**Kick-off: sewer pipe inspection crawler with camera lift**

Our buyers fit out inspection vans for sewer contractors. They have the reel, the control desk and the lowering claw, and need a camera crawler that works with them. We plan 150 a year.

**Where it works**
- Pipes from DN 300 to DN 600, and PVC DN 250 (bore 235 mm) after a refit in the van.
- Under 10 m of water, IP68, at -5 to 40 °C, in grit and sewage.

**What it must do**
- Hold the camera within 10 mm of the pipe's centre in all these pipes, looking straight along the pipe at every height.
- Turn the camera endlessly about the pipe's axis, and swing it at least 130° to either side.
- Show the view behind, for reversing.
- Drive at 0.1 m/s or more in every pipe, and pull 80 N of cable drag in a wet one.
- Be found from the street with a 33 kHz locator.
- Come back on its cable when the power is dead. The winch pulls up to 1000 N.

**Limits**
- 650 mm long with the cable standing up, and 22 kg.
- The camera head must come off in the van without opening any sealed room.

**Interfaces**
- Reel: 300 m of 7.5 mm cable with an aramid core and three pairs. One pair of 0.75 mm² carries isolated 110 V DC; the others carry balanced video and CAN. Plan on 100 W in normal driving, with short peaks above that.
- Claw: it grips a headed stud on each side, with a 10 mm neck and a 16 mm head. The necks start 118 mm apart.

**Our shop**
We have turning and milling centres, sheet metal, welding, and mechanical and electronic assembly. Regular suppliers do castings, forgings, mouldings, rubber, gears, grinding, heat treatment, coatings and circuit boards.

# The design

## What the pipes ask for

Three cases set the size.
- **DN 250:** everything must pass a 235 mm bore.
- **DN 600:** the camera must climb almost to the pipe's centre, 285 mm above the wheels' lowest points.
- **Recovery:** 1000 N on the cable with dead motors.

I plan on 18 kg, or 177 N.

## Driving in a round pipe

**1. Six driven axles, two wheel sizes.** Four wheels would leave 270 mm of free belly in DN 250, where the keel sits only 6 mm above the wheels' lowest line. A middle axle halves that span. Tracks would ride on their edges in a round pipe.
- Large wheels, 130 mm across, go on the four outer axles from DN 300. Their flanks fall at 38°, close to the wall's slope in DN 350.
- Narrow 104 mm wheels fit all six axles for DN 250. In larger pipes the middle pair stays on, 13 mm above flat ground. The keel is at 19 mm, so a ridge 13 to 19 mm high under the belly meets these driven wheels and not the keel.

**2. One motor a side, lying lengthwise.** Two 110 mm gearmotors end to end across the hull would take 220 mm before any wheel is on. Side by side, 32 mm thick, they fit a hull 100 mm wide. Driving the sides separately steers the crawler by skidding.

**3. Spur gears to the outer axles.** One idler per 135 mm gap would need a 94.5 mm pitch diameter and would stand out above and below the side plate. Three 21-tooth idlers between 27-tooth gears, module 1.5, fill the gap exactly and keep all wheels turning the same way.
- At the 8.8 N m peak the tooth force is 8.8 / 0.02025 = 435 N.
- An idler pin carries twice that, 4.5 mm from the hull: 870 × 4.5 / 49.5 mm³ = 79 MPa. The pins are hardened 420 stainless.

**4. Ratio and pull.** A 103:1 gearhead and a 16:32 bevel pair give 206:1, so 6400 rpm becomes 31 rpm.
- Rated torque is 5 N m a side: 2 × 5 / 0.065 = 154 N of pull, against 80 N needed.
- The bevel pinion has its own shaft and bearings in a dowelled bulkhead, so the gearhead gives only torque.
- With the whole weight at one wheel's outer edge, the axle's O-ring groove sees 177 × 43 / 110 mm³ = 69 MPa.

**5. Clutches that open without power.** They let the winch pull the crawler home. The price is that there is no brake: on a slope with dead power, the cable must hold it. Whether the buyers' reel brakes in that case is still to be asked.

## Raising the camera and keeping it level

**6. A parallelogram lift.** A single arm would tip the camera's rotation axis and the lamps by 46.5° over its travel, and levelling them would need another sealed drive. An upper arm with two lower links, all 274 mm between pivots, keeps it level by geometry. From 3.5° to 50° the camera axis goes from 110 to 303 mm above the floor. At the bottom the carrier lies in a trough in the hull.

**7. Worm drive with a gas spring.**
- The carrier and camera (about 3 kg) and the arm and links (1.5 kg) need 29.4 × 0.274 + 14.7 × 0.137 = 10 N m at the bottom of the travel, where the arm is almost level.
- The 200 N spring has a lever of 23 mm there and gives 4.7 N m. About 5.4 N m is left for a drive rated at 15 N m. So the spring roughly halves the load on the worm's teeth at the bottom. At 50° its lever is 35 mm, and its 7 N m slightly outweigh the load's 6.5 N m.
- The single-start worm has a lead angle of 4.8° and should hold the arm without a brake, but with hardly any margin.
- The wheel slips on its hub at 30 N m, so a knock puts at most 30 / 0.021 = 1.4 kN of thrust into the worm. Angular-contact bearings and the bracket's dowels take it. The motor's pin slides in a slot, which keeps thrust out of the gearhead.

**8. Wires through the lift axis.** The harness enters the hollow lift shaft from below, through a side hole, and goes on in a covered channel in the arm. The hole moves only 8.5 × 0.81 rad = 7 mm over the lift's travel, so the harness needs little slack there.

## Looking everywhere

**9. Rotation.** Endless turning needs a slip ring; I use 12 ways. Two seal lips on a 28 mm neck cost roughly 2 × 88 mm × 0.25 N/mm × 0.5 × 0.014 m = 0.3 N m. The drive, geared 17:46, is rated at 0.7 N m.

**10. Swivel.** The pod turns on two trunnions in a fork, with a pin in a groove as its stop at ±145°. Each trunnion's O-ring costs about 31 mm × 1 N/mm × 0.5 × 0.005 m = 0.08 N m, against 0.5 N m rated.

**11. A head that comes off shut.** It sits on two unevenly placed studs, so it goes on one way only. Two cone-point screws, reached from above and below, draw it home. Its lead has its own sealed plug.

## Keeping water out

**12. Separate nitrogen-filled rooms** for hull, carrier and head, each with its own pressure sensor.
- Each axle has two seals back to back, one against gas and one against water. They run on a replaceable sleeve, hardened to 54 HRC and ground.
- At 1 bar the deck's sealed area takes 119 × 72 × 0.1 = 860 N, or 122 N on average over seven M4 screws.

## The cable end

**13. A hinged socket** lets the cable stand up for lowering and lie level for hauling.
- At 1000 N each lug takes 500 N at 18.5 mm from the middle. Prying about its chamfered outer edge gives 500 × 20.7 / 6.2 / 2 = 835 N per M4 screw, or 95 MPa.
- The four M2.5 socket screws see 250 N each, or 74 MPa.
- In the plug, the aramid is folded over a cone that wedges tighter under pull.

**14. Power.** The pair's 600 m of copper is about 14 Ω. At the 2.4 A peak it loses 33 V and leaves 77 V. An isolated converter that accepts 43 to 160 V makes 24 V, and the keel cools it.

**15. Locator and rear view.** The 33 kHz coil lies in a deck pocket under an acetal plate, with its core's poles turned up, so the field leaves the metal. A small camera looks back from the right shoulder.

## Making 150 a year

- **Hull, side plates, housing, deck, arm, fork:** milled from 6061-T6, since the volume does not carry casting tools. The hull's deep rooms have 8.5 mm corners for a stout cutter; 4.2 mm corners stay in the top 19 mm.
- **Axles, rear link studs, plug parts:** turned from 303 stainless; the lift shaft and the front link studs are 420.
- **Large wheel cores:** stainless too, which puts weight low for grip. Natural rubber tyres are moulded onto them.
- **Axle gears and idlers:** 42CrMo4, hobbed and hardened.
- **Lower links:** cut from 5 mm 304 plate with reamed eyes; guard tabs are welded on.
- **Neck:** aluminium, hard anodised because a seal runs on it.
- **Bought:** gearmotors, bevel gears, worm wheel, bearings, seals, gas spring, slip ring, converter, optics.

## Order of assembly

1. Bearings, idler pins, axles and gears go into the hull; close the side plates and push in the seal sleeves.
2. Fit the converter, then the bulkhead with both motors, and dowel it in mesh.
3. Fit the worm drive, boards and cable entry.
4. Build the upper housing with arm, shaft and gas spring; screw it on and close the deck.
5. Hang the closed carrier on arm and links, and join the harness.
6. Fill and test the camera head on the bench, then lock it on.
7. Fit the wheels and the cable plug.

## Check against the brief

| Target | Verdict |
|---|---|
| DN 300 to 600 | Met; 228 mm over the wheels |
| DN 250 | Met at 176 mm over the tyres and 189 mm over the wheels' end screws, with four more narrow wheels and caps that are not in this parts list and must be added |
| Camera within 10 mm of centre | Met; worst in DN 250, 5 mm high |
| Level view | Met by geometry; near the bottom, up to 0.2 mm of play in the link and arm bushes tips the camera 0.5° |
| Endless rotation, 130° swing | Met; ±145° |
| 0.1 m/s | Met; slowest in DN 250, on a 39 mm rolling radius: 0.127 m/s |
| 80 N pull | Drive met; grip needs a friction coefficient of 0.45, to be tested |
| 650 mm | Met; 572 mm with the pod at its worst swing |
| 22 kg | 18 kg estimated; to be weighed |
| 10 m of water, -5 to 40 °C | To be tested |
| 1000 N recovery | Screws met, at 95 MPa against a yield of 210 MPa in even the softest stainless class; the aramid's grip and the rolling drag to be tested |
| 300 m reel, 110 V | Met; 77 V left at peak. Video and CAN have their own pairs, to be tested over 300 m with the buyers' desk |
| 100 W | To be measured at 80 N pull |
| Head off with rooms shut | Met |
| Locator, rear view | Both fitted; locating depth to be tested |
| Lowering claw | Met; studs with 10 mm necks and 16 mm heads, 118 mm apart |

Weak spots still open:
- The worm passes 49% of its power, so it only just locks itself; creep under vibration must be tested, and if it creeps, the lift motor needs a brake.
- The carrier clears its trough by about 0.2 mm, less than it can sag in its bushes, and a stone there keeps the camera up. The trough must be cut deeper.
- The neck's seal runs on anodised aluminium, which grit can wear through; it needs a hardened sleeve like the axles'.
- Walls beside the harness go down to 1.2 mm in the arm and the barrel; the arm's stress there at the 30 N m slip torque has yet to be worked out.

design.py (build123d, millimetres) builds the pieces and their assembly, and ends with product, the parts list, where each made piece names the folder of its shop programs. Its other words: bodies: what moves as one, the first standing still; joins: how the copies of a body hold; joints: a tree, each at 0 in the pose drawn; stops: copies that meet at the end of a range; loops: pins that close a linkage; couples: gears, screws, belts and cables; rolls: how it runs on the floor; cables: drawn only; order: each copy with the way it comes from, and how far; show: about six seconds of the product at work; along: threaded on before the wire is fixed; yearly: how many are made in a year; spec: the ratings, loads, sizes and flows of such a product; drives: what moves each axis; tools: tool points with their payload. Part 1 of 5:

FILE: design.py
"""Six-wheel sewer inspection crawler with a parallelogram camera lift. x runs to the rear, the left side is -y."""
import functools
import math

from build123d import *


# ---------------------------------------------------------------- running gear
AXLE_Z, AXLE_PITCH, AXLE_D, AXLE_HEX = 65, 135, 12, 10
OUTER_AXLES = (-AXLE_PITCH, AXLE_PITCH)
AXLES = (-AXLE_PITCH, 0, AXLE_PITCH)
WHEEL_R, WHEEL_Y, WHEEL_PCD, RIBS = 65, (83, 114), 35, 24  # the large wheels are for pipes from DN 300
SMALL_R, SMALL_Y = 52, (62, 88)  # the narrow wheel fits every axle; on six of them, all at one speed, the crawler runs in PVC pipe DN 250, bore 235
HUB_Y, HEX_Y, HEX_LEAD_IN = (77, 102), 76.5, 1.2
MODULE, AXLE_TEETH, IDLER_TEETH = 1.5, 27, 21  # gear trains
GEAR_Y, GEAR_FLOOR, GEAR_ROOF = (45, 53), 44.5, 53.6
IDLERS = [way * MODULE * ((AXLE_TEETH + IDLER_TEETH) / 2 + k * IDLER_TEETH) for way in (-1, 1) for k in range(3)]
IDLER_SHANK, IDLER_JOURNAL = 8.01, 7.96  # pressed into its gear, the bush closes from 8.04 to 8.01, and runs with 0.05 of play
INNER_BEARING_Y, OUTER_BEARING_Y, RELIEF_D = 39, (55.5, 63.5), 17
SLEEVE_D, SLEEVE_BORE, SLEEVE_RING_Y, SEAL_D, SEAL_WEB = 16, 12.05, (71, 72.5), 24, (69, 70)  # axle seals
KEY_Y, KEY_LENGTH, KEYWAY_TOP, KEYWAY_R, KEY_TURNS = 48.5, 8, 7.9, 0.5, (0, 180)  # square-ended keys; a middle axle passes the whole side's torque, and has two
BEVEL_MODULE, BEVEL_TEETH, BEVEL_PIN_Y = 1.25, (16, 32), 33.5  # bevel pairs
MOTOR_Y, MOTOR_X, MOTOR_LENGTH, MOTOR_PCD, MOTOR_PIN_D, PINION_PINS_X = 16.5, 51, 110, 26, 2.5, (24.6, 39)
BULKHEAD_X, BULKHEAD_Z, BULKHEAD_SEAT, BULKHEAD_SCREWS, PINION_COLLAR = (27.5, 47), 42, 80, [(42, -32.5), (42, 32.5)], (35.5, 42)
RIB_X, FOOT_HALF, FOOT_TOP, FOOT_SCREW, FOOT_DOWELS = (-7, 56), 8, 51, (12.5, 0), [(3, 0), (22, 0)]
MOTOR_PLATE_SCREWS, MOTOR_PLATE_DOWELS = [(0, AXLE_Z - 16.5), (0, AXLE_Z + 16.5)], [(-26, 48), (26, 48)]

# ---------------------------------------------------------------- body
NOSE_X, TAIL_X, HALF, KEEL_Z, HULL_Z, WALL_Z, NOSE_R = -172, 194, 50, 19, 106, 112, 22
TROUGH_X, TROUGH_Z, TROUGH_R, NOSE_GAP = (-146, -57), 110, 38.5, 42
ROOM_X, ROOM_Y, FLOOR_Z, LEDGE_X, LEDGE_Z = (-49, 188.5), 37.5, 29, (-30, 168), 87
PLATE_Y, PLATE_TOP, PLATE_TAIL, RECESS_Y, RECESS_R, BOSS_Y = 60, 104, 184, 57, 52, 75
PLATE_SCREWS = [(-146, 97), (-160, 36), *[(x, AXLE_Z + dz) for x in (-102, -35, 35, 103, 168) for dz in (28, -28)]]
PLATE_DOWELS = [(-67, 31), (67, 31)]
TAIL_SEAMS, SEAM = ([(177, 107), (185, 103), (185, 62)], [(185, 89), (187.5, 89), (195, 101)]), (1, 0.3)  # on both flanks; width and depth
HOUSING_X, SEAT_Z, DECK_Z, DECK_X, DECK_EDGE, DECK_DROP = -70, 124, 143, (-57, 108), 37, 8.5
RIM_Y, HOUSING_SEAT, TAIL_SCREW_X, TAIL_SEAT = 44.5, 118, 189.5, 69
HOUSING_SCREWS = [(x, s * RIM_Y) for s in (-1, 1) for x in (-42, 22, 86)]
HOUSING_DOWELS = [(-15, -RIM_Y), (60, RIM_Y)]
DECK_SCREWS, DECK_SEAT = [(x, s * RIM_Y) for s in (-1, 1) for x in (-52, 5, 75)] + [(-52.5, 0)], 132
BAY_X, BAY_Y = (-45, 68), 33
SONDE, SONDE_SCREW, SONDE_FLOOR, SONDE_LEAD_X = (72, -26), 27.5, 131, 63
VALVE, VALVE_SCREW, VALVE_FLOOR = (47, 25), 13.5, 136
LATCH_X, LATCH_Z, LATCH_T, LATCH_SCREWS, LATCH_KNOB = (-73, -5), (104.5, 123.5), 9, [(-65, 113), (-33, 113)], (-51, 114)
EYE, EYE_X, EYE_NOTCH = (27, 124), (199, 202.5), (115.5, 118.5)
EYE_SCREWS = [(EYE[0] + dy, EYE[1] + dz) for dy in (-7.5, 7.5) for dz in (-13, 13)]
TRAY_T, BOARD_GAP, STACK_GAP, BOARD_T = 2, 6, 16, 1.6  # boards
STACK_POSTS = [(x, y) for x in (-38, 32) for y in (-24, 24)]
POWER_POSTS = [(x, y) for x in (58, 132) for y in (3, 31)]
TRAY_SCREW, HEAT_PAD = (176, 3), (78, 106, 1, 21)
CONVERTER_X, CONVERTER_HALF, CONVERTER_HIGH, CONVERTER_FOOT = (68, 144), 28, 16, (8, 2)  # it lies under the motors, and the keel cools it
CONVERTER_SCREWS = [(x, y) for x in (CONVERTER_X[0] - 4, CONVERTER_X[1] + 4) for y in (-18, 18)]
PLUGS = {  # where each board has its sockets
    "Power board": {"tether": (130, 17), "converter in": (108, 29), "converter out": (92, 31), "drives": (66, 26.5), "controller": (65, 8)},
    "Motor driver board": {"supply": (12, 24), "left": (24.5, -12), "right": (24.5, 12), "lift": (10, -24.5), "controller": (-37, 0)},
    "Controller board": {"supply": (31.5, -9), "harness": (31.5, 10), "rear camera": (19, 23.5), "potentiometer": (6.8, 23.5), "drivers": (-37, 0), "sonde": (19, -23.5)},
    "Lamp driver board": {"harness": (14, 6.5), "slip ring": (-14, 6), "motor": (-0.6, -8.5), "upper": (-16, -8.5), "lower": (16, -8.5)},
    "Motion board": {"slip ring": (0, 7.6), "motor": (0.7, 0.5), "pod": (-0.5, -7.6)},
}

# ---------------------------------------------------------------- lift
PIVOT, LINK_PIVOT, LINK, LIFT, LIFT_RANGE = (165, 132), (95, 115), 274, 25, (3.5, 50)
SHOULDER_R, WELL_Y, ARM_HALF, SHAFT_D, LIFT_BEARING_Y, COVER_SQUARE = 30, 14.5, 14, 17, 37, 25
LIFT_SEAL, LIFT_SEAL_Y, LIFT_TRACK, SEAL_LEAD = (18, 24, 3), 16, (-25.5, 19.3), 1.9  # a cone of 15 degrees leads each seal onto its track, and no hole passes under a lip
STRUT_EYE, STRUT_FOOT, STRUT_SLOT, STRUT_FLOOR, WELL_FLOOR = (-112, 10.5), (132, 119.5), (-124, -90, 18), 113, 117.5
STRUT_LENGTHS, STRUT_BUSH, WHEEL_ROOM_D, WHEEL_ROOM_Y = (82.5, 110.5), (6, 8, 15), 46.4, (19, 36.5)
ARM_PIN_Y, ARM_PIN_ANGLE, WHEEL_PIN_Y, WIRE_ANGLE = 8, 35, 33, 166
SHAFT_INLET, SHAFT_OUTLET, SHAFT_SOCKET_R = (-90, -31), (WIRE_ANGLE - LIFT, -4), 7.9  # the harness's way through the lift shaft
HARNESS_SOCKET, HARNESS_PLUG, GROMMET_HOLE = (8, 7), (6, 5), 7  # diameter and length; the harness parts at the lift shaft, the barrel and the neck
CHANNEL, CHANNEL_END_R, CHANNEL_FLOOR = [(-263, 5.5), (-225, 18.3), (-140, 24.3), (-110, 25.4), (-88, 25.4)], 58, 2  # wire channel
CHANNEL_WINDOW, CHANNEL_WINDOW_FLOOR, CHANNEL_W = (-254, -241), 11.5, 6.4  # where channel and groove meet, the wall between them ends square, 1.2 thick
CHANNEL_SCREWS, CHANNEL_COVER_T = [(-210, 13.9), (-135, 19), (-47.5, 25)], 2
HOLDER_R, HOLDER_HALF, HOLDER_T, HOLDER_EAR, HOLDER_SCREW, HOLDER_STROKE = (9.3, 42), 4, 10, (33, -8.5), (37.5, -5), 30.5  # out along WIRE_ANGLE, and across
WORM_MODULE, WORM_TEETH, WORM_D, WORM_Y, WORM_Z, WORM_X = 1.5, 28, 18, -25, 102, (139, 185)  # worm drive
WORM_BEARINGS, CONTACT_ANGLE, WORM_SHIM = ("71900", "719/8"), 25, 0.5  # the shim is picked from 0.2 to 1, in steps of 0.05, for an end play of 0.05 at most
WORM_LEAD, WORM_WHEEL_Y, WORM_WHEEL_BORE, CLUTCH_RING = math.pi * WORM_MODULE, (19.5, 30.5), 30, (28, 9)
BRACKET_SCREWS, BRACKET_DOWELS, BRACKET_RIB, BRACKET_FLOOR, BRACKET_TOP = [(173, -9), (183, -9)], [(173, WORM_Y - 6), (173, WORM_Y + 6)], 103, 90.5, (114, 119)
BRACKET_SEAT, BRACKET_THREAD = 97, 7.1  # the screws' holes end 3 short of the lead's wet pit
LIFT_PLATE_SCREWS, LIFT_PLATE_T = [(-33.8, 90.2), (-16, 90.2), (WORM_Y, 116)], 6
LINK_Y, LINK_T, TAB, TAB_SLOPE, TAB_AT = 52, 5, (72, 23, 2), 52, 144
LINK_TOP = ((-100, 23), (-256, 17.5))

# ---------------------------------------------------------------- carrier: X across, Y up, Z to the rear, from the barrel's front face
CARRIER_PIVOT, CARRIER_R, BARREL_R, BARREL_END, BARREL_FLAT, BARREL_ROOM = (59, 39), 41, 38, 97, 28.6, (60, 74)
BARREL_SLOPE, BARREL_BLEND = ((60, BARREL_FLAT), (100, -14)), 6
BARREL_ROOF = BARREL_FLAT - HARNESS_SOCKET[1] - 1.2  # the room ends 1.2 under the seat of the harness's socket
STUD = (CARRIER_PIVOT[0] + LINK_PIVOT[0] - PIVOT[0], CARRIER_PIVOT[1] + LINK_PIVOT[1] - PIVOT[1])
STUD_SEAT, STUD_SHANK, RING_Z, NOSE_Z, SPIGOT_R, SPIGOT_Z = 31, 14, -23, -36, 34, 8
RING_SCREWS = [(s * 37.5 * math.cos(math.radians(a)), 37.5 * math.sin(math.radians(a))) for s in (-1, 1) for a in (53, 0, -53)]
BLOCK_HALF, BLOCK_Z, BLOCK_TOP, BLOCK_SEAT, BLOCK_ROOF = 25, 12, 49.5, 44, 48.2
BLOCK_SCREWS = [(s * 21.7, z) for s in (-1, 1) for z in (16, 42.5)]
JUNCTION, JUNCTION_SCREW, DROP_HOLE, FILL_HOLE, FILL_SEAT, SLEEVE_HEAD = (6, 32), 13.2, (6, 27), (-14, 31), 44, (25.3, 26.3)
HARNESS_HOLE, CHECK_VALVE, JUNCTION_ROOM, JUNCTION_FLOOR, PASS_HOLE, JUNCTION_RING = (0.5, 40.5), (2.5, 6.5), (8.5, 7), 36, (6, 34.5), 18
JUNCTION_SEAT, JUNCTION_RING_AT = BLOCK_TOP - 0.8, (DROP_HOLE[0], (DROP_HOLE[1] + PASS_HOLE[1]) / 2)
LAMP, LAMP_R, LAMP_FLAT, LAMP_BACK, LAMP_SCREWS, LAMP_WIRE = (21.5, 53.5), 20, 33.5, -7, (-19, -11), (11, 25, -14)
LAMP_DOWELS, RING_SEAT = [(-17, -10), (17, -10)], (7.2, 1.15)  # the seat takes an O-ring 4 x 1.5
FINE_MODULE, PINION_TEETH, COLLAR_TEETH, RELAY_TEETH, SWIVEL_TEETH = 0.8, 17, 46, 27, 38  # camera gears
PINION_BORE, PINION_FLAT, PINION_PILOT, RELAY_BORE, TRUNNION_BORE = 3.04, 1.02, 2, 6.05, 9.96
ROLL_CENTRES = FINE_MODULE * (PINION_TEETH + COLLAR_TEETH) / 2
DRIVE_PLATE_Z, POST_X, LAMP_BOARD_Z, SMALL_MOTOR_PCD, COLLAR_SCREW_Z = (22, 25), 26.5, 50, 11, 12.5
DRIVE_PLATE_DOWELS, ROTOR_ROOM, ROTOR_PIN_Z = [(25, 8), (-25, -9)], (9, 7), 18.5  # the slip ring's rotor floats in the neck, and a pin turns it
BARREL_LOOP_R, BARREL_LOOP_Z = 14, (30.5, 30, 30.5, 34, 38)  # the barrel's lead lies once round the slip ring, so it is plugged in with the barrel drawn off
NECK_COIL_R, NECK_COIL_TURNS = 3.2, 3.5  # the rotor's lead is coiled in the neck, so its socket or the slip ring can be drawn out

# ---------------------------------------------------------------- camera head: the same axes, from the fork's back face
FORK_Z, SWIVEL_Z, SWIVEL_RANGE, FORK_IN, FORK_OUT, FORK_R, FORK_HIGH, FORK_TIP, FORK_STEP = -53.5, -80, 145, 22, 30, 32, 24.5, 22, -42
POST_Z = SWIVEL_Z + FINE_MODULE * (SWIVEL_TEETH + RELAY_TEETH) / 2
RELAY_Z = POST_Z + FINE_MODULE * RELAY_TEETH
SWIVEL_MOTOR_Z = RELAY_Z + FINE_MODULE * (RELAY_TEETH + PINION_TEETH) / 2
STOP_R, FILL_Z, FILL_FLOOR, CHEEK_R, CHEEK_ROOM, CHEEK_DOWEL, FINE_GEAR_Y = 12, -13, 27.5, 41, 34.6, (21, -7), 30.3
HEAD_STUDS, HEAD_LOCK_Z, NECK_SOCKET_Z = [(-22.5, -12.5), (22.5, 11)], -6, 12  # the studs stand unevenly, so the head goes on one way only
HEAD_LOOP_D, HEAD_LOOP_Z = 23, -2  # the head's lead lies once round the neck's funnel, so fingers reach its plug with the head off its studs
POD_WASHER = 0.4  # two of them leave the pod 0.2 of end play in the fork
LEAD_ROOM, LEAD_ROOM_Z, TRUNNION_D = (16, 38.2), (-76, -17), 9.99  # width of the room for the head's leads, and how far out from the middle it reaches
WIRE_WAY_D = 8  # the head's leads are threaded with their plugs on: a six-way JST SH plug is 7 x 2.8, or 7.5 across corners
HEAD_BOARD, HEAD_BOARD_FLOOR, HEAD_BOARD_SCREWS = (-36.8, 25.5), 24, [(-11.5, -28.3), (11.5, -28.3)]
POD_R, POD_FLAT, POD_Z, POD_ROOM = 30.5, 21.5, (-36, -27, -20, 23, 38), (16.5, 19)
POD_SCREWS, POD_SCREW_SEATS = [(x, y) for x in (-17.5, 17.5) for y in (-21.8, 21.8)], (-30.5, 29)
BLOCK_FIX, LED_PCD, LED_WIRE, LED_SEALS = [(-14.5, 19.7), (14.5, 19.7)], 33, 13.5, (24, 34)  # the zoom block's screws swing clear of the fork
CAP_BREAK, CAP_SLOTS, CAP_SLOT_FLOOR = (27.5, 33.5), (-3.5, 3.5), 34

# ---------------------------------------------------------------- tether
HINGE, PLUG_ANGLE, HINGE_STOP = (212, 73), 40, 10
LEAD_Z, LEAD_BORE, LEAD_PIT, LEAD_FLANGE_X, LEAD_FLANGE_PCD = 61, 18, 32, (180, 183), 25
LUG_Y, LUG_Z, LUG_END, LUG_SEAT, LUG_SCREWS, LUG_BLEND = (16, 40), (63, 89), 224, 206, [(33, 68.5), (33, 78.5)], (8, 4)
SOCKET_HALF, SOCKET_Z, SOCKET_SCREW, SOCKET_SEAL = 14.5, (13, 31), 11.2, 24
NOSE_D, NOSE_SEAL_D, NOSE_ENDS, PLUG_KEY_Z, PLUG_KEY, NUT_THREAD = 14, 17, (33, 43), (34, 42), 3, (41.5, 48.5)  # the key enters 9 from home, the thread 6.5, the pins 5.8
INSERT_Z, INSERT_D, YARN = (22, 25, 32.8, 45), 11, 0.3
NUT_FLATS, BODY_FLATS, PLUG_ROOM, ANCHOR_END, SLEEVE_SEAT, PLUG_END, GLAND_MIDDLE, GLAND_SEAT = 52, 18, 71, 86, 89, 96.5, 97, 98.2
SPRING_START, SPRING_R, SPRING_BEND, TETHER_D = 99.4, 46, 50, 7.5
GLAND_THREAD, SPRING_WIRE, SPRING_COIL, SPRING_FLARE = 15, 1.8, 5.13, 6  # the spring's first turn is wound wider, and the nut's lip clamps it on the gland ring

# ---------------------------------------------------------------- standard sizes
PITCH = {2: 0.4, 2.5: 0.45, 3: 0.5, 4: 0.7, 5: 0.8, 6: 1, 8: 1.25}
CLEARANCE = {2: 2.4, 2.5: 2.9, 3: 3.4, 4: 4.5, 5: 5.5}  # ISO 273, medium
COUNTERBORE = {2: 4.3, 2.5: 5, 3: 6, 4: 7.5, 5: 10}
HEAD = {2: 3.8, 2.5: 4.5, 3: 5.5, 4: 7, 5: 8.5}  # ISO 4762
HEX_KEY = {2: 1.5, 2.5: 2, 3: 2.5, 4: 3, 5: 4}
BEARINGS = {"6801": (12, 21, 5), "6001": (12, 28, 8), "6902": (15, 28, 7), "6800": (10, 19, 5), "6805": (25, 37, 7), "71900": (10, 22, 6), "719/8": (8, 19, 6)}
CORD, GROOVE = 2, (2.7, 1.5)
FINE_CORD, FINE_GROOVE = 1, (1.6, 0.8)
SEAT_GRIP, JOURNAL_GRIP, SLIM_GRIP = 0.01, 0.01, 0.011  # bearings: N7 in aluminium, k5 on shafts over 10 mm, m5 up to it
PIN_GRIP, BUSH_GRIP, BONDED_SEAL = 0.02, 0.03, 1  # a pressed m6 pin's hole is reamed so much under; a bush comes so much over; a sealing washer's thickness
BRONZE_BORE, POLYMER_BORE = 0.04, 0.08  # a free bush's bore is so much over; pressed in, a polymer one closes to E10, and still runs on an m6 pin when wet and warm
SPRING_GRIP = 0.09  # a coiled pin is drawn so much over its hole; free, it is 0.2 over
LEAD_IN, DRILL_POINT, JIG_POINT, BACKLASH = 0.4, 140, 118, 0.1
EAST, WEST, NORTH, SOUTH, UP, DOWN = (1, 0, 0), (-1, 0, 0), (0, 1, 0), (0, -1, 0), (0, 0, 1), (0, 0, -1)
SIDES, CUT, KEEP = (-1, 1), Mode.SUBTRACT, Mode.INTERSECT
SIDE_VIEW = Plane.XZ
END_VIEW = Plane.YZ
HEAD_SIDE = Plane(origin=(0, 0, 0), x_dir=(0, 0, 1), z_dir=WEST)
HEAD_TOP = Plane(origin=(0, 0, 0), x_dir=(0, 0, 1), z_dir=NORTH)


# ================================================================ sketches
def polar(r, angle, centre=(0, 0)):
    return centre[0] + r * math.cos(math.radians(angle)), centre[1] + r * math.sin(math.radians(angle))


def ring_of(pcd, count, first=0):
    return [polar(pcd / 2, first + 360 * k / count) for k in range(count)]


def outline(*corners):
    """A polygon; a third number rounds that corner."""
    with BuildSketch() as sketch:
        Polygon(*[c[:2] for c in corners], align=None)
        for x, y, r in (c for c in corners if len(c) > 2 and c[2]):
            fillet(sketch.vertices().sort_by_distance((x, y, 0))[0], r)
    return sketch.sketch


def panel(x0, x1, y0, y1, r=0):
    return outline((x0, y0, r), (x1, y0, r), (x1, y1, r), (x0, y1, r))


def disc(d, at=(0, 0), bore=0):
    with BuildSketch() as sketch, Locations(at):
        Circle(d / 2)
        if bore:
            Circle(bore / 2, mode=CUT)
    return sketch.sketch


def oval(a, b, width):
    with BuildSketch() as sketch:
        SlotCenterPoint(((a[0] + b[0]) / 2, (a[1] + b[1]) / 2), b, width)
    return sketch.sketch


def arc_slot(r, start, end, width, centre=(0, 0)):
    with BuildSketch() as sketch:
        SlotArc(Edge.make_three_point_arc(*[polar(r, a, centre) for a in (start, (start + end) / 2, end)]), width)
    return sketch.sketch


def hexagon(across):
    with BuildSketch() as sketch:
        RegularPolygon(across / 2, 6, major_radius=False)
    return sketch.sketch


def merged(*sketches, r=0, less=(), within=None):
    """The sketches as one, less others or within another, with its sharp corners rounded to r."""
    with BuildSketch() as sketch:
        for one in sketches:
            add(one)
        for one in less:
            add(one, mode=CUT)
        if within:
            add(within, mode=KEEP)
        if r:
            edges = sketch.edges()
            way = lambda v: [e.tangent_at(0 if (e @ 0 - Vector(v)).length < 1e-4 else 1) for e in edges if min((e @ 0 - Vector(v)).length, (e @ 1 - Vector(v)).length) < 1e-4]
            fillet([v for v in sketch.vertices() if len(ways := way(v)) == 2 and abs(ways[0].dot(ways[1])) < 0.999], r)
    return sketch.sketch


def grown(shape, by):
    with BuildSketch() as sketch:
        add(shape)
        offset(amount=by)
    return sketch.sketch


def track(points, width, r):
    """A band along a line with rounded bends."""
    with BuildSketch() as sketch:
        with BuildLine() as line:
            FilletPolyline(*points, radius=r)
        add(Face(line.wire().offset_2d(width / 2)))
    return sketch.sketch


def gear_outline(module, teeth):
    """Involute teeth of 20 degrees, one of them on +X."""
    pitch = module * teeth / 2
    base, tip, root = pitch * math.cos(math.radians(20)), pitch + module, pitch - 1.25 * module
    involute = lambda r: math.sqrt(max(r * r / base ** 2 - 1, 0)) - math.acos(min(base / r, 1))
    half = lambda r: math.degrees(math.pi / 2 / teeth - BACKLASH / 2 / pitch + involute(pitch) - involute(r))
    foot, edges = max(base, root), []
    for a in (360 * k / teeth for k in range(teeth)):
        for s in SIDES:
            edges.append(Edge.make_three_point_arc(*[polar(r, a + s * half(r)) for r in (foot, 0.55 * foot + 0.45 * tip, tip)]))
            if foot > root:
                edges.append(Edge.make_line(polar(root, a + s * half(foot)), polar(foot, a + s * half(foot))))
        edges.append(Edge.make_line(polar(tip, a - half(tip)), polar(tip, a + half(tip))))
        edges.append(Edge.make_line(polar(root, a + half(foot)), polar(root, a + 360 / teeth - half(foot))))
    return Face(Wire(edges))


# ================================================================ features, used inside BuildPart
FEATURES = []


def piece(make):
    """Builds a piece once, and keeps its turned profile, holes and threads with it as .features."""
    @functools.cache
    def made(*sizes):
        first = len(FEATURES)
        shape = make(*sizes)
        shape.features = FEATURES[first:]
        del FEATURES[first:]
        return shape
    return made


def mirrored(shape, plane):
    with BuildPart() as part:
        add(shape)
        mirror(about=plane, mode=Mode.REPLACE)
    flip = lambda v: tuple(Vector(v) - plane.z_dir * 2 * Vector(v).dot(plane.z_dir))
    FEATURES.extend({**f, "at": flip(f["at"]), "way": flip(f["way"])} for f in shape.features)
    return part.part


def prism(sketch, low, high, mode=Mode.ADD, plane=Plane.XY):
    extrude(plane.offset(low) * sketch, high - low, dir=plane.z_dir, mode=mode)


def sideways(sketch, y0, y1, mode=Mode.ADD):
    """A sketch in x and z, drawn out from y0 to y1."""
    prism(sketch, -max(y0, y1), -min(y0, y1), mode, SIDE_VIEW)


def chamfered(corners):
    points = []
    for before, c, after in zip(corners[-1:] + corners[:-1], corners, corners[1:] + corners[:1]):
        points += [tuple(a + (b - a) * c[2] / math.dist(c[:2], n[:2]) for a, b in zip(c[:2], n[:2])) for n in (before, after)] if len(c) > 2 else [c]
    return points


def spun(*corners):
    """The solid of a profile (radius, z) about Z; a third number chamfers that corner."""
    return Solid.revolve(Face(Wire.make_polygon([(r, 0, z) for r, z in chamfered(list(corners))])), 360, Axis.Z)


def turned(*corners):
    FEATURES.append(dict(kind="turned", profile=chamfered(list(corners))))
    revolve(SIDE_VIEW * outline(*chamfered(list(corners))), Axis.Z)


def thread(d, pitch, start, end, male):
    FEATURES.append(dict(kind="thread", d=d, pitch=pitch, start=start, end=end, male=male))


def knurl(d, start, end):
    FEATURES.append(dict(kind="knurl", d=d, start=start, end=end))


def teeth(module, count, low, high):
    FEATURES.append(dict(kind="teeth", module=module, teeth=count, low=low, high=high))
    prism(Face(Wire.make_circle(module * (count / 2 + 3)), [gear_outline(module, count).outer_wire()]), low, high, CUT)


def point(d, angle=DRILL_POINT):
    return d / 2 / math.tan(math.radians(angle / 2))


def holes(spots, way, profile, clear=0, **sizes):
    """Holes of one profile (radius, depth) from their mouths along way; clear opens them so far above the mouth."""
    FEATURES.extend(dict(sizes, at=tuple(at), way=tuple(way), clear=clear) for at in spots)
    above = [(profile[0][0], -clear)] if clear else []
    cutter = spun((0, -clear), *above, *profile)
    add([Plane(origin=at, z_dir=way).location * cutter for at in spots], mode=CUT)


def drilled(d, spots, way, depth, through=False, clear=0, angle=DRILL_POINT):
    holes(spots, way, [(d / 2, 0), (d / 2, depth), (0, depth + point(d, angle) * (not through))], clear, kind="drill", d=d, depth=depth, through=through)


def reamed(d, spots, way, depth, through=False, clear=0, lead=LEAD_IN, angle=DRILL_POINT):
    floor = [(d / 2, depth), (0, depth)] if through else [(d / 2, depth + 0.6), (0, depth + 0.6 + point(d, angle))]
    holes(spots, way, [(d / 2 + lead, 0), *[(d / 2, lead)] * bool(lead), *floor], clear, kind="ream", d=d, depth=depth, through=through, lead=lead)


def bored(d, spots, way, depth, lead=LEAD_IN):
    holes(spots, way, [(d / 2 + lead, 0), *[(d / 2, lead)] * bool(lead), (d / 2, depth), (0, depth)], kind="bore", d=d, depth=depth, lead=lead)


def spot_faced(d, spots, way, depth):
    holes(spots, way, [(d / 2, 0), (d / 2, depth), (0, depth)], kind="flat", d=d, depth=depth)


def tapped(m, spots, way, depth, through=False, clear=0):
    core, deep = m - PITCH[m], depth + 2 * PITCH[m]
    floor = [(0, depth)] if through else [(core / 2, depth), (core / 2, deep), (0, deep + point(core))]
    holes(spots, way, [(m / 2, 0), (m / 2, depth), *floor], clear, kind="tap", d=m, depth=depth, through=through)


def screw_holes(m, spots, way, depth, sunk=0, cone=False):
    """Clearance holes: plain, counterbored by sunk, or countersunk for ISO 10642."""
    r, wide = CLEARANCE[m] / 2, 1.12 * m if cone else COUNTERBORE[m] / 2
    head = [(wide, 0), (r, wide - r)] if cone else [(wide, 0), (wide, sunk), (r, sunk)] if sunk else [(r, 0)]
    holes(spots, way, [*head, (r, depth), (0, depth)], kind="screw", d=2 * r, depth=depth, through=True, sunk=sunk, cone=cone, head=2 * wide)


def groove(line, face, way, size=GROOVE, plane=Plane.XY):
    """The groove for a cord along the edge of line, sunk from face toward way (+1 or -1)."""
    prism(merged(grown(line, size[0] / 2), less=[grown(line, -size[0] / 2)]), *sorted((face, face + way * size[1])), CUT, plane)


def at_z(spots, z):
    return [(x, y, z) for x, y in spots]


def at_y(spots, y):
    return [(x, y, z) for x, z in spots]


def at_x(spots, x):
    return [(x, y, z) for y, z in spots]


# ================================================================ shapes that several pieces share
def gear_room():
    return merged(oval((-AXLE_PITCH, AXLE_Z), (AXLE_PITCH, AXLE_Z), MODULE * (IDLER_TEETH + 2) + 1.5), *[disc(MODULE * (AXLE_TEETH + 2) + 1.5, (x, AXLE_Z)) for x in AXLES], r=10)


def plate_seal_line():
    return grown(gear_room(), 2.6)


def hull_room():
    return panel(*ROOM_X, -ROOM_Y, ROOM_Y, 4.2)


def hull_seal_line():
    return grown(hull_room(), 2.5)


def deck_seal_line():
    return panel(BAY_X[0] - 3, BAY_X[1] + 3, -BAY_Y - 3, BAY_Y + 3, 11.5)


def sonde_pocket():
    return oval((SONDE[0] - 16.5, SONDE[1]), (SONDE[0] + 16.5, SONDE[1]), 15)


def trough():
    with BuildPart() as room:
        revolve(SIDE_VIEW * outline((NOSE_X, TROUGH_Z), (TROUGH_X[1], TROUGH_Z), (TROUGH_X[1], TROUGH_Z + TROUGH_R, 6.5), (NOSE_X, TROUGH_Z + TROUGH_R)), Axis((0, 0, TROUGH_Z), EAST))
        prism(panel(NOSE_X - 10, TROUGH_X[1], -TROUGH_R, TROUGH_R, 6.5), TROUGH_Z, DECK_Z)
    return room.part


def shoulder_outline():
    return merged(outline((DECK_X[1] - 20, HULL_Z - 10), (PIVOT[0] + SHOULDER_R, HULL_Z - 10), (PIVOT[0] + SHOULDER_R, PIVOT[1] + SHOULDER_R * math.tan(math.radians(60.5)), SHOULDER_R), (124.8, DECK_Z, 10), (DECK_X[1] - 20, DECK_Z)))


def carrier_room():
    return merged(merged(disc(67), within=panel(-40, 40, -40, 15)), merged(disc(43), within=panel(-40, 40, -40, BARREL_ROOF)), r=8.5)


def junction_room():
    (across, along), (long, wide) = JUNCTION, JUNCTION_ROOM
    return panel(along - long, along + long, across - wide, across + wide, 4.2)


def junction_seal_line():
    return grown(junction_room(), 1.8)


def fork_outline():
    tip = SWIVEL_Z - FORK_TIP
    return outline((0, -FORK_HIGH), (0, FORK_HIGH), (-45, FORK_HIGH, 100), (tip, 20.5, FORK_TIP - 0.1), (tip, -20.5, FORK_TIP - 0.1), (-45, -FORK_HIGH, 100))


def cheek_room():
    return merged(disc(33.6, (SWIVEL_Z, 0)), outline((SWIVEL_Z, -16.8), (-6, -16.8, 8), (-6, 16.8, 8), (SWIVEL_Z, 16.8)))


def cheek_seal_line():
    return grown(cheek_room(), 2)


def eye_seal_line():
    return disc(18, EYE)


def pod_room():
    return panel(-POD_ROOM[0], POD_ROOM[0], -POD_ROOM[1], POD_ROOM[1], 4.2)


def pod_seal_line():
    return grown(pod_room(), 1.7)


def pod_notches(low, high):
    """The screws' heads lie in notches of the rim."""
    for x, y in POD_SCREWS:
        prism(oval((x, y), (1.3 * x, 1.3 * y), 5.2), low, high, CUT)


def pod_flats():
    prism(panel(-POD_FLAT, POD_FLAT, -40, 40), -50, 50, KEEP)


# ================================================================ body
@piece
def make_hull():
    with BuildPart() as hull:
        sideways(outline((NOSE_X, KEEL_Z, NOSE_R), (TAIL_X, KEEL_Z), (TAIL_X, HULL_Z), (HOUSING_X - 0.3, HULL_Z), (HOUSING_X - 0.3, WALL_Z), (NOSE_X, WALL_Z, NOSE_R)), -HALF, HALF)
        add(trough(), mode=CUT)
        prism(panel(NOSE_X - 20, TROUGH_X[0], -NOSE_GAP, NOSE_GAP, 8.5), 0, DECK_Z, CUT)
        # rooms for motors and boards
        prism(hull_room(), LEDGE_Z, HULL_Z, CUT)
        prism(panel(*LEDGE_X, -ROOM_Y, ROOM_Y, 8.5), BULKHEAD_Z, LEDGE_Z, CUT)
        for ends in ((LEDGE_X[0], RIB_X[0]), (RIB_X[1], LEDGE_X[1])):
            prism(panel(*ends, -ROOM_Y, ROOM_Y, 8.5), FLOOR_Z, BULKHEAD_Z, CUT)
        groove(hull_seal_line(), HULL_Z, -1)
        for s in SIDES:  # gear rooms, bearing seats and idler pins
            inward = (0, -s, 0)
            sideways(gear_room(), s * GEAR_FLOOR, s * HALF, CUT)
            bored(BEARINGS["6801"][1] - SEAT_GRIP, [(x, s * GEAR_FLOOR, AXLE_Z) for x in AXLES], inward, GEAR_FLOOR - INNER_BEARING_Y)
            sideways(disc(RELIEF_D, (AXLES[0], AXLE_Z)), s * (INNER_BEARING_Y - 0.7), s * HALF, CUT)
            drilled(RELIEF_D, [(x, s * INNER_BEARING_Y, AXLE_Z) for x in AXLES[1:]], inward, INNER_BEARING_Y - ROOM_Y, through=True)
            for through in (False, True):
                reamed(8 - PIN_GRIP, [(x, s * GEAR_FLOOR, AXLE_Z) for x in IDLERS if (x > 0) == through], inward, GEAR_FLOOR - ROOM_Y, through)
            tapped(3, at_y(PLATE_SCREWS[:1] + PLATE_SCREWS[2:], s * HALF), inward, 7.5)
            tapped(3, at_y(PLATE_SCREWS[1:2], s * HALF), inward, HALF - NOSE_GAP, through=True)
            reamed(4 - PIN_GRIP, at_y(PLATE_DOWELS, s * HALF), inward, 5)
            sideways(merged(*[track(line, SEAM[0] + 0.1, 3) for line in TAIL_SEAMS]), s * (HALF - SEAM[1]), s * HALF, CUT)
        tapped(4, at_z(HOUSING_SCREWS, HULL_Z), DOWN, 9.5)
        reamed(4 - PIN_GRIP, at_z(HOUSING_DOWELS, HULL_Z), DOWN, 5)
        screw_holes(4, [(TAIL_SCREW_X, s * RIM_Y, KEEL_Z) for s in SIDES], UP, HULL_Z - KEEL_Z, sunk=TAIL_SEAT - KEEL_Z)
        tapped(4, at_z([*BULKHEAD_SCREWS, FOOT_SCREW], BULKHEAD_Z), DOWN, 9)
        reamed(6.01, at_z(FOOT_DOWELS, BULKHEAD_Z), DOWN, 8)
        tapped(3, at_z(CONVERTER_SCREWS, FLOOR_Z), DOWN, 5.5)
        tapped(4, at_z(BRACKET_SCREWS, LEDGE_Z), DOWN, BRACKET_THREAD)
        reamed(4 - PIN_GRIP, at_z(BRACKET_DOWELS, LEDGE_Z), DOWN, LEDGE_Z + 10 - BRACKET_FLOOR)
        tapped(3, at_z([*STACK_POSTS[:2], TRAY_SCREW], LEDGE_Z), DOWN, 7.5)
        tapped(4, [(TAIL_X, s * y, z) for s in SIDES for y, z in LUG_SCREWS], WEST, 10)
        bored(LEAD_PIT, [(TAIL_X, 0, LEAD_Z)], WEST, TAIL_X - LEAD_FLANGE_X[0])  # the gland lies deep, so that the lead has room to bend
        bored(LEAD_BORE, [(LEAD_FLANGE_X[0], 0, LEAD_Z)], WEST, LEAD_FLANGE_X[0] - LEDGE_X[1] + 0.5, lead=0.8)  # the lead's plug passes through this bore
        tapped(3, [(LEAD_FLANGE_X[0], y, LEAD_Z + z) for y, z in ring_of(LEAD_FLANGE_PCD, 3, 30)], WEST, 7)
    return hull.part


@piece
def make_left_side_plate():
    """X and Y are the crawler's x and z; Z is the distance from its middle plane."""
    with BuildPart() as plate:
        prism(outline((NOSE_X, KEEL_Z, NOSE_R), (PLATE_TAIL, KEEL_Z, NOSE_R), (PLATE_TAIL, PLATE_TOP, 26), (NOSE_X, PLATE_TOP, 20)), HALF, PLATE_Y)
        prism(outline((PLATE_TOP - 3, PLATE_Y), (PLATE_TOP + 0.5, PLATE_Y - 3.5), (PLATE_TOP + 0.5, PLATE_Y)), -AXLE_PITCH, AXLE_PITCH, CUT, END_VIEW)
        for x in AXLES:
            deep = PLATE_Y - RECESS_Y
            add(Pos(x, AXLE_Z) * spun((0, RECESS_Y), (RECESS_R, RECESS_Y), (RECESS_R + deep + 1, PLATE_Y + 1), (0, PLATE_Y + 1)), mode=CUT)
            add(Pos(x, AXLE_Z) * spun((0, HALF), (18, HALF), (18, BOSS_Y), (0, BOSS_Y)))  # bearing boss
        prism(gear_room(), HALF, GEAR_ROOF, CUT)
        groove(plate_seal_line(), HALF, 1)
        axles = [(x, AXLE_Z) for x in AXLES]
        shoulder = OUTER_BEARING_Y[1] + 0.2
        bored(BEARINGS["6001"][1], at_z(axles, GEAR_ROOF), UP, shoulder - GEAR_ROOF)
        bored(SEAL_D, at_z(axles, shoulder), UP, SEAL_WEB[0] - shoulder)  # two 16 x 24 x 5 seals stand back to back: gas and water each press one onto the web
        bored(SEAL_D, at_z(axles, BOSS_Y), DOWN, BOSS_Y - SEAL_WEB[1])
        drilled(SLEEVE_D + 1.5, at_z(axles, GEAR_ROOF), UP, SEAL_WEB[1] - GEAR_ROOF, through=True)
        screw_holes(3, at_z(PLATE_SCREWS, RECESS_Y), DOWN, RECESS_Y - HALF, sunk=3.2)
        reamed(4.05, at_z(PLATE_DOWELS, HALF), UP, 5.5)
    return plate.part


@piece
def make_right_side_plate():
    return mirrored(make_left_side_plate(), Plane.XZ)


@piece
def make_upper_housing():
    x, z = PIVOT
    with BuildPart() as housing:
        sideways(shoulder_outline(), -DECK_EDGE, DECK_EDGE)
        for s in SIDES:
            slant = Vector(0, s * (HALF - DECK_EDGE), -DECK_DROP)
            extrude(SIDE_VIEW.offset(-s * DECK_EDGE) * shoulder_outline(), slant.length, dir=slant.normalized())
        sideways(panel(DECK_X[1], TAIL_X, HULL_Z, z + 40), -HALF, HALF, KEEP)
        sideways(panel(HOUSING_X, DECK_X[1], HULL_Z, SEAT_Z), -HALF, HALF)
        prism(panel(NOSE_X, TROUGH_X[1], -TROUGH_R, TROUGH_R, 6.5), HULL_Z, SEAT_Z, CUT)
        prism(panel(*BAY_X, -BAY_Y, BAY_Y, 8.5), HULL_Z, SEAT_Z, CUT)
        groove(deck_seal_line(), SEAT_Z, -1)
        # the well for the arm's hub and the gas spring
        prism(panel(100, TAIL_X + 10, -WELL_Y, WELL_Y), SEAT_Z + 2, z + 40, CUT)
        prism(panel(141, TAIL_X + 10, -WELL_Y, WELL_Y, 5.2), WELL_FLOOR, z, CUT)
        prism(panel(84, TAIL_X + 10, -8.2, 8.2, 5.2), STRUT_FLOOR, z, CUT)  # it drains at the tail
        for s in SIDES:
            inward = (0, -s, 0)
            prism(panel(45, ROOM_X[1] if s < 0 else 183, *sorted((s * 11.5, s * ROOM_Y)), 3.2), HULL_Z, 115, CUT)  # room for motor and plugs
            floor = WHEEL_ROOM_Y[0] + 0.5 * (s > 0)
            bored(BEARINGS["6902"][1], [(x, s * HALF, z)], inward, HALF - floor)
            bored(LIFT_SEAL[1], [(x, s * floor, z)], inward, floor - LIFT_SEAL_Y)  # seat for an 18 x 24 x 3 seal
            drilled(LIFT_SEAL[0] + 0.5, [(x, s * LIFT_SEAL_Y, z)], inward, LIFT_SEAL_Y - WELL_Y, through=True)
            tapped(2.5, [(x + dx, s * HALF, z + dz) for dx, dz in ring_of(COVER_SQUARE * math.sqrt(2), 4, 45)], inward, 6)
            reamed(8, at_y([LINK_PIVOT], s * HALF), inward, 8)
            tapped(5, at_y(LATCH_SCREWS[:1], s * HALF), inward, HALF - TROUGH_R, through=True)
            tapped(5, at_y(LATCH_SCREWS[1:], s * HALF), inward, 7.5)
            sideways(panel(DECK_X[1] - 1.1, DECK_X[1], HULL_Z, SEAT_Z), s * (HALF - 0.3), s * HALF, CUT)  # seam ahead of the shoulder
        sideways(disc(WHEEL_ROOM_D, PIVOT), -WHEEL_ROOM_Y[1], -WHEEL_ROOM_Y[0], CUT)  # worm wheel chamber
        prism(panel(2 * x - ROOM_X[1], ROOM_X[1], -WHEEL_ROOM_Y[1], -WHEEL_ROOM_Y[0], 3.2), HULL_Z, z, CUT)
        prism(panel(WORM_X[0] - 13, x, -WHEEL_ROOM_Y[1], -WHEEL_ROOM_Y[0], 3.2), HULL_Z, BRACKET_TOP[1] + 1.5, CUT)
        prism(panel(150, 183, 26, 36, 3.2), HULL_Z, 128, CUT)  # wire way
        drilled(6.5, at_y([STRUT_FOOT], HALF), SOUTH, 24)
        reamed(6 - PIN_GRIP, at_y([STRUT_FOOT], HALF), SOUTH, HALF + 12, lead=0)
        screw_holes(4, at_z(HOUSING_SCREWS, SEAT_Z), DOWN, SEAT_Z - HULL_Z, sunk=SEAT_Z - HOUSING_SEAT)
        tapped(4, at_z(DECK_SCREWS, SEAT_Z), DOWN, 9.5)
        tapped(4, [(TAIL_SCREW_X, s * RIM_Y, HULL_Z) for s in SIDES], UP, 9.5)
        reamed(4.05, at_z(HOUSING_DOWELS, HULL_Z), UP, 5.5)
        drilled(12, at_x([EYE], TAIL_X), WEST, 13, angle=JIG_POINT)
        tapped(2.5, at_x(EYE_SCREWS, TAIL_X), WEST, 6.5)
    return housing.part


@piece
def make_deck():
    low, ramp = DECK_Z - DECK_DROP, Vector(42, 0, -17).normalized()
    with BuildPart() as deck:
        prism(outline((-HALF, SEAT_Z), (HALF, SEAT_Z), (HALF, low), (DECK_EDGE, DECK_Z), (-DECK_EDGE, DECK_Z), (-HALF, low)), DECK_X[0], DECK_X[1] - 0.3, plane=END_VIEW)
        sideways(outline((DECK_X[0], low), (DECK_X[0] + HALF - DECK_EDGE, DECK_Z), (DECK_X[0], DECK_Z)), -HALF, HALF, CUT)
        prism(panel(-WELL_Y, WELL_Y, 0, 40, 4.2), -20, 70, CUT, Plane(origin=(44, 0, DECK_Z), x_dir=NORTH, z_dir=ramp))
        prism(panel(84, 120, -WELL_Y, WELL_Y, 4.2), SEAT_Z, DECK_Z, CUT)
        prism(panel(BAY_X[0], 37, -BAY_Y, BAY_Y, 8.5), SEAT_Z, 136, CUT)
        prism(sonde_pocket(), SONDE_FLOOR, DECK_Z, CUT)
        drilled(4, [(SONDE_LEAD_X, SONDE[1], SONDE_FLOOR)], DOWN, SONDE_FLOOR - SEAT_Z, through=True)
        tapped(2.5, [(SONDE[0] + s * SONDE_SCREW, SONDE[1], DECK_Z) for s in SIDES], DOWN, 6.5)
        tapped(2.5, [(VALVE[0] + s * VALVE_SCREW, VALVE[1], DECK_Z) for s in SIDES], DOWN, 4)
        prism(disc(13, VALVE), VALVE_FLOOR, DECK_Z, CUT)
        tapped(6, at_z([VALVE], VALVE_FLOOR), DOWN, VALVE_FLOOR - SEAT_Z, through=True)
        screw_holes(4, at_z(DECK_SCREWS, DECK_Z), DOWN, DECK_Z - SEAT_Z, sunk=DECK_Z - DECK_SEAT)
    return deck.part


@piece
def make_sonde_plate():
    with BuildPart() as plate:
        prism(oval((-24, 0), (24, 0), 18), 0, 3)
        screw_holes(2.5, [(s * SONDE_SCREW, 0, 3) for s in SIDES], DOWN, 3, cone=True)
    return plate.part


@piece
def make_valve_cover():
    with BuildPart() as cover:
        prism(outline((-30, 0, 4.5), (0, -9.5, 8), (30, 0, 4.5), (0, 9.5, 8)), 0, 3)
        screw_holes(2.5, [(s * VALVE_SCREW, 0, 3) for s in SIDES], DOWN, 3, cone=True)
    return cover.part


@piece
def make_left_latch_bar():
    (x0, x1), (z0, z1) = LATCH_X, LATCH_Z
    with BuildPart() as bar:
        prism(panel(x0, x1, z0, z1, 3), 0, LATCH_T)
        lead = Plane(origin=(0, z1 - 6, LATCH_T), x_dir=EAST, z_dir=(0, 1, 1))
        prism(panel(-27.5, 10, -20, 20), 0, 10, CUT, lead)  # lead-in for the lowering claw
        screw_holes(5, at_z(LATCH_SCREWS, LATCH_T), DOWN, LATCH_T, sunk=5)
        tapped(6, at_z([LATCH_KNOB], LATCH_T), DOWN, LATCH_T, through=True)
    return bar.part


@piece
def make_right_latch_bar():
    return mirrored(make_left_latch_bar(), Plane.XZ)


@piece
def make_latch_knob():
    with BuildPart() as knob:
        turned((0, -8), (3, -8, 0.7), (3, -1.6), (2.3, -1.6), (2.3, 0), (5, 0), (5, 3), (8, 3, 0.4), (8, 6.5, 1), (0, 6.5))
        thread(6, 1, -8, -1.6, male=True)
        spot_faced(9, [(0, 0, 6.5)], DOWN, 0.3)
        drilled(3, [(0, 0, 6.5)], DOWN, 2)
    return knob.part


@piece
def make_rear_camera_housing():
    with BuildPart() as housing:
        sideways(merged(outline((TAIL_X, 100), (EYE_X[0], 100), (EYE_X[0], 148), (TAIL_X - 3.2, 148), (TAIL_X - 3.2, 147.5), (TAIL_X, 141))), EYE[0] - 11, EYE[0] + 11)
        reamed(12, at_x([EYE], EYE_X[0]), WEST, EYE_X[0] - TAIL_X, through=True)
        screw_holes(2.5, at_x(EYE_SCREWS, EYE_X[0]), WEST, EYE_X[0] - TAIL_X)
        for x, way in ((TAIL_X, 1), (EYE_X[0], -1)):
            groove(eye_seal_line(), x, way, FINE_GROOVE, END_VIEW)
    return housing.part


@piece
def make_rear_camera_plate():
    thick = EYE_X[1] - EYE_X[0]
    with BuildPart() as plate:
        prism(panel(EYE[0] - 11, EYE[0] + 11, 100, 148, 2), 0, thick)
        prism(disc(15.1, EYE), 0, 2.1, CUT)
        for s in SIDES:
            prism(disc(EYE_NOTCH[1] - EYE_NOTCH[0] + 2, (EYE[0] + s * 12.5, sum(EYE_NOTCH) / 2)), 0, thick, CUT)
        drilled(12, at_z([EYE], 0), UP, thick, through=True)
        screw_holes(2.5, at_z(EYE_SCREWS, thick), DOWN, thick, cone=True)
    return plate.part


@piece
def make_board_tray():
    with BuildPart() as tray:
        prism(outline((-46, -35, 5), (44, -35, 5), (44, -2, 3), (181, -2, 3), (181, 8, 3), (138, 8, 3), (138, 36, 3), (-46, 36, 5)), 0, TRAY_T)
        prism(panel(-26, 18, -14, 14, 6), 0, TRAY_T, CUT)
        screw_holes(3, at_z([*STACK_POSTS, TRAY_SCREW], TRAY_T), DOWN, TRAY_T)
        drilled(4.2, at_z(POWER_POSTS, TRAY_T), DOWN, TRAY_T, through=True)  # for M3 clinch nuts
    return tray.part


def board(x0, x1, y0, y1, posts, hole=3.2, thick=BOARD_T, pegs=()):
    FEATURES.append(dict(kind="board", size=(x0, x1, y0, y1), posts=posts, hole=hole, thick=thick))
    with BuildPart() as card:
        prism(panel(x0, x1, y0, y1), 0, thick)
        for at in posts:
            prism(disc(hole, at), 0, thick, CUT)
        for at in pegs:
            prism(disc(3, at), 0, thick, CUT)
    return card.part

@piece
def make_power_board():
    x, y = PLUGS["Power board"]["tether"]
    return board(53.5, 136.5, -1.5, 35.5, POWER_POSTS, pegs=[(x + 1.7, y)])  # the tether socket's peg


@piece
def make_driver_board():
    return board(-42.5, 40, -29, 29, STACK_POSTS)


@piece
def make_controller_board():
    return board(-42.5, 36.5, -28.5, 28.5, STACK_POSTS)


@piece
def make_lamp_board():
    return board(-30.5, 30.5, -13, 11, [(-POST_X, 0), (POST_X, 0)])


@piece
def make_motion_board():
    return board(-14.5, 14.5, -11.5, 11.5, [(y, z - HEAD_BOARD[0]) for y, z in HEAD_BOARD_SCREWS], 2.2, 1)


# ================================================================ running gear: Z is the distance from the middle plane
def axle(inner_end, keys):
    r, journal, end = AXLE_D / 2, (AXLE_D + JOURNAL_GRIP) / 2, SMALL_Y[1] - 0.5
    slim, root, (seat, past), (low, high) = r - 0.015, r - 0.8, OUTER_BEARING_Y, SLEEVE_RING_Y
    turned((0, inner_end), (r, inner_end, 0.6), (r, GEAR_ROOF - 0.1), (8, GEAR_ROOF - 0.1, 0.3), (8, seat, 0.3), (journal, seat), (journal, past), (slim, past + 1),
           (slim, low), (root, low), (root, high), (slim, high), (slim, end, 1.5), (0, end))
    prism(merged(disc(20), less=[hexagon(AXLE_HEX - 0.06)]), HEX_Y, end, CUT)
    for turn in KEY_TURNS[:keys]:  # DIN 6885 keyways, 4 x 4, straight over the key's whole length
        prism(oval((0, KEY_Y - KEY_LENGTH / 2), (0, KEY_Y + KEY_LENGTH / 2), 4), r - 2.5, r + 3, CUT, END_VIEW.rotated((0, 0, turn)))
    tapped(5, [(0, 0, end)], DOWN, 12)


@piece
def make_outer_axle():
    with BuildPart() as shaft:
        axle(INNER_BEARING_Y, 1)
    return shaft.part


@piece
def make_middle_axle():
    with BuildPart() as shaft:
        axle(24, 2)
        reamed(4, [(0, AXLE_D / 2, BEVEL_PIN_Y)], SOUTH, AXLE_D, through=True, lead=0)
    return shaft.part


@piece
def make_seal_sleeve():
    """The seals' hard track, which the wheel clamps against the bearing. Its cone leads through the lips, and its flange keeps grit from them."""
    r, out, low, under, face = SLEEVE_BORE / 2, SLEEVE_D / 2, OUTER_BEARING_Y[1], BOSS_Y + 0.4, HUB_Y[0]
    with BuildPart() as sleeve:
        turned((r, low, 0.4), (out - 0.8, low), (out, low + 1.5), (out, under, 0.4), (17, under), (17, face, 0.4), (r, face))
    return sleeve.part


def keyway(turn):
    """For a DIN 6885 key, 4 x 4; its corners are round for the quench."""
    return Rot(0, 0, turn) * outline((0, -2), (KEYWAY_TOP, -2, KEYWAY_R), (KEYWAY_TOP, 2, KEYWAY_R), (0, 2))


@piece
def make_axle_gear():
    (low, high), tip, r = GEAR_Y, MODULE * (AXLE_TEETH + 2) / 2, AXLE_D / 2 + 0.01
    with BuildPart() as gear:
        turned((r, low - 1, 0.3), (7.3, low - 1), (7.3, low - 0.5), (11, low - 0.5), (11, low), (tip, low, 0.4), (tip, high, 0.4), (11, high), (11, GEAR_ROOF - 0.1), (r, GEAR_ROOF - 0.1, 0.4))
        teeth(MODULE, AXLE_TEETH, low, high)
        for turn in KEY_TURNS:
            prism(keyway(turn), low - 1, GEAR_ROOF, CUT)
    return gear.part


@piece
def make_idler():
    (low, high), tip = GEAR_Y, MODULE * (IDLER_TEETH + 2) / 2
    with BuildPart() as gear:
        turned((5, low - 0.35, 0.3), (9, low - 0.35), (9, low), (tip, low, 0.4), (tip, high, 0.4), (9, high), (9, high + 0.35), (5, high + 0.35, 0.3))
        teeth(MODULE, IDLER_TEETH, low, high)
    return gear.part


@piece
def make_idler_pin():
    shank, journal, end = IDLER_SHANK / 2, IDLER_JOURNAL / 2, GEAR_ROOF - 0.1
    with BuildPart() as pin:
        turned((0, ROOM_Y), (shank, ROOM_Y, 0.6), (shank, GEAR_FLOOR - 0.5), (journal, GEAR_FLOOR), (journal, end, 0.4), (0, end))
    return pin.part


@piece
def make_wheel_hub():
    (low, face), seat = HUB_Y, SMALL_Y[1]
    with BuildPart() as hub:
        turned((AXLE_HEX / 2, low, HEX_LEAD_IN), (13, low, 0.5), (13, face - 12), (23, face - 12, 0.5), (23, face, 0.5), (9.97, face), (9.97, face + 3, 0.5), (8, face + 3), (8, seat), (AXLE_HEX / 2, seat))
        prism(hexagon(AXLE_HEX), low, seat, CUT)
        tapped(5, at_z(ring_of(WHEEL_PCD, 3, 180), face), DOWN, 12, through=True)
    return hub.part


LARGE_WIDTH, SMALL_WIDTH = WHEEL_Y[1] - WHEEL_Y[0], SMALL_Y[1] - SMALL_Y[0]
LARGE_CORE = [(38, 0), (38, LARGE_WIDTH - 8, 1), (27.5, LARGE_WIDTH - 8), (27.5, LARGE_WIDTH)]
SMALL_CORE = [(26.5, 0), (26.5, SMALL_WIDTH)]


def rim(core, back):
    return [(r, back + z, *chamfer_size) for r, z, *chamfer_size in core]


@piece
def make_large_wheel_core():
    (back, front), seat = WHEEL_Y, HUB_Y[1]
    with BuildPart() as core:
        turned((34.5, back, 0.5), *rim(LARGE_CORE, back), (6, front, 0.5), (6, seat + 3.5), (10, seat + 3.5), (10, seat, 0.5), (34.5, seat))
        screw_holes(5, at_z(ring_of(WHEEL_PCD, 3, 180), front), DOWN, front - seat, sunk=5.5)
    return core.part


@piece
def make_small_wheel_core():
    back, front = SMALL_Y
    with BuildPart() as core:
        turned((22, back, 0.5), *rim(SMALL_CORE, back), (AXLE_HEX / 2, front), (AXLE_HEX / 2, HUB_Y[0], HEX_LEAD_IN), (22, HUB_Y[0]))
        prism(hexagon(AXLE_HEX), HUB_Y[0], front, CUT)
    return core.part


def tyre(core, carcass, crest, rib_width):
    """A cone of rubber with round-topped ribs; crest is their outline in radius and Z, which runs outward from the tyre's back."""
    back, front = core[0][1], core[-1][1]
    with BuildPart() as rib:
        prism(outline((carcass[0][0] - 3, back), *crest, (carcass[-1][0] - 3, front - 0.5)), -rib_width / 2, rib_width / 2, plane=SIDE_VIEW)
        ridge = [e for e in rib.edges() if abs(abs(e.center().Y) - rib_width / 2) < 1e-3 and e.center().X > crest[-1][0] and e.bounding_box().size.Z > 1 and e.center().Z > back + 1]
        fillet([e for e in ridge if (e.center().X - crest[-1][0]) / (crest[0][0] - crest[-1][0]) > 0.4 and e.center().X + e.center().Z > crest[-1][0] + front - 12], rib_width * 0.36)
    with BuildPart() as rubber:
        add(spun(*core[::-1], *carcass))
        with PolarLocations(0, RIBS):
            add(rib.part)
    return rubber.part


@piece
def make_large_tyre():
    return tyre(LARGE_CORE, [(58.5, 0), (58, 8), (42, LARGE_WIDTH)], [(WHEEL_R, 0), (WHEEL_R - 0.3, 11, 12), (49.5, LARGE_WIDTH - 0.5)], 8.6)


@piece
def make_small_tyre():
    return tyre(SMALL_CORE, [(46.5, 0), (46, 8), (33.5, SMALL_WIDTH)], [(SMALL_R, 0), (SMALL_R - 0.3, 12, 12), (39, SMALL_WIDTH - 0.5)], 7)


@piece
def make_wheel_cap():
    with BuildPart() as cap:
        turned((2.75, 0), (11.3, 0), (11.3, 2.5), (7.5, 6), (5, 6), (5, 1.5), (2.75, 1.5))
    return cap.part


@piece
def make_motor_bulkhead():
    """It carries both pinion shafts. X and Y are the crawler's y and z, Z its x."""
    (low, high), shafts = BULKHEAD_X, [(s * MOTOR_Y, AXLE_Z) for s in SIDES]
    on_top = lambda spots, z: [(y, z, x) for x, y in spots]
    with BuildPart() as wall:
        prism(panel(1 - ROOM_Y, ROOM_Y - 1, BULKHEAD_Z, LEDGE_Z), low, high)
        foot = merged(panel(FOOT_DOWELS[0][0] - 6, low, -FOOT_HALF, FOOT_HALF), panel(low, high, -ROOM_Y, ROOM_Y), r=4.2)
        prism(merged(foot, within=panel(-20, low, -ROOM_Y, ROOM_Y)), BULKHEAD_Z, FOOT_TOP, plane=HEAD_TOP)
        bored(BEARINGS["6001"][1] - SEAT_GRIP, at_z(shafts, low), UP, PINION_COLLAR[0] - low)
        bored(BEARINGS["6801"][1] - SEAT_GRIP, at_z(shafts, PINION_COLLAR[0]), UP, high - PINION_COLLAR[0] + 0.5)
        for x, y in BULKHEAD_SCREWS:
            prism(panel(x - 4.2, high + 10, *sorted((math.copysign(abs(y) - 4.2, y), math.copysign(50, y))), 4.1), BULKHEAD_SEAT, LEDGE_Z, CUT, HEAD_TOP)
        screw_holes(4, on_top(BULKHEAD_SCREWS, BULKHEAD_SEAT), SOUTH, BULKHEAD_SEAT - BULKHEAD_Z)
        screw_holes(4, on_top([FOOT_SCREW], FOOT_TOP), SOUTH, FOOT_TOP - BULKHEAD_Z)
        reamed(6 - PIN_GRIP, on_top(FOOT_DOWELS, FOOT_TOP), SOUTH, FOOT_TOP - BULKHEAD_Z, through=True)  # the dowels fix the bevels' backlash
        drilled(5, [(y, LEDGE_Z, PINION_PINS_X[1]) for y, _ in shafts], SOUTH, LEDGE_Z - BULKHEAD_Z, through=True)  # way for the motor shafts' pins
        tapped(3, on_top(STACK_POSTS[2:], LEDGE_Z), SOUTH, 5.5)
        tapped(4, at_z(MOTOR_PLATE_SCREWS, high), DOWN, 9.5)
        reamed(3 - PIN_GRIP, at_z(MOTOR_PLATE_DOWELS, high), DOWN, 5)
    return wall.part
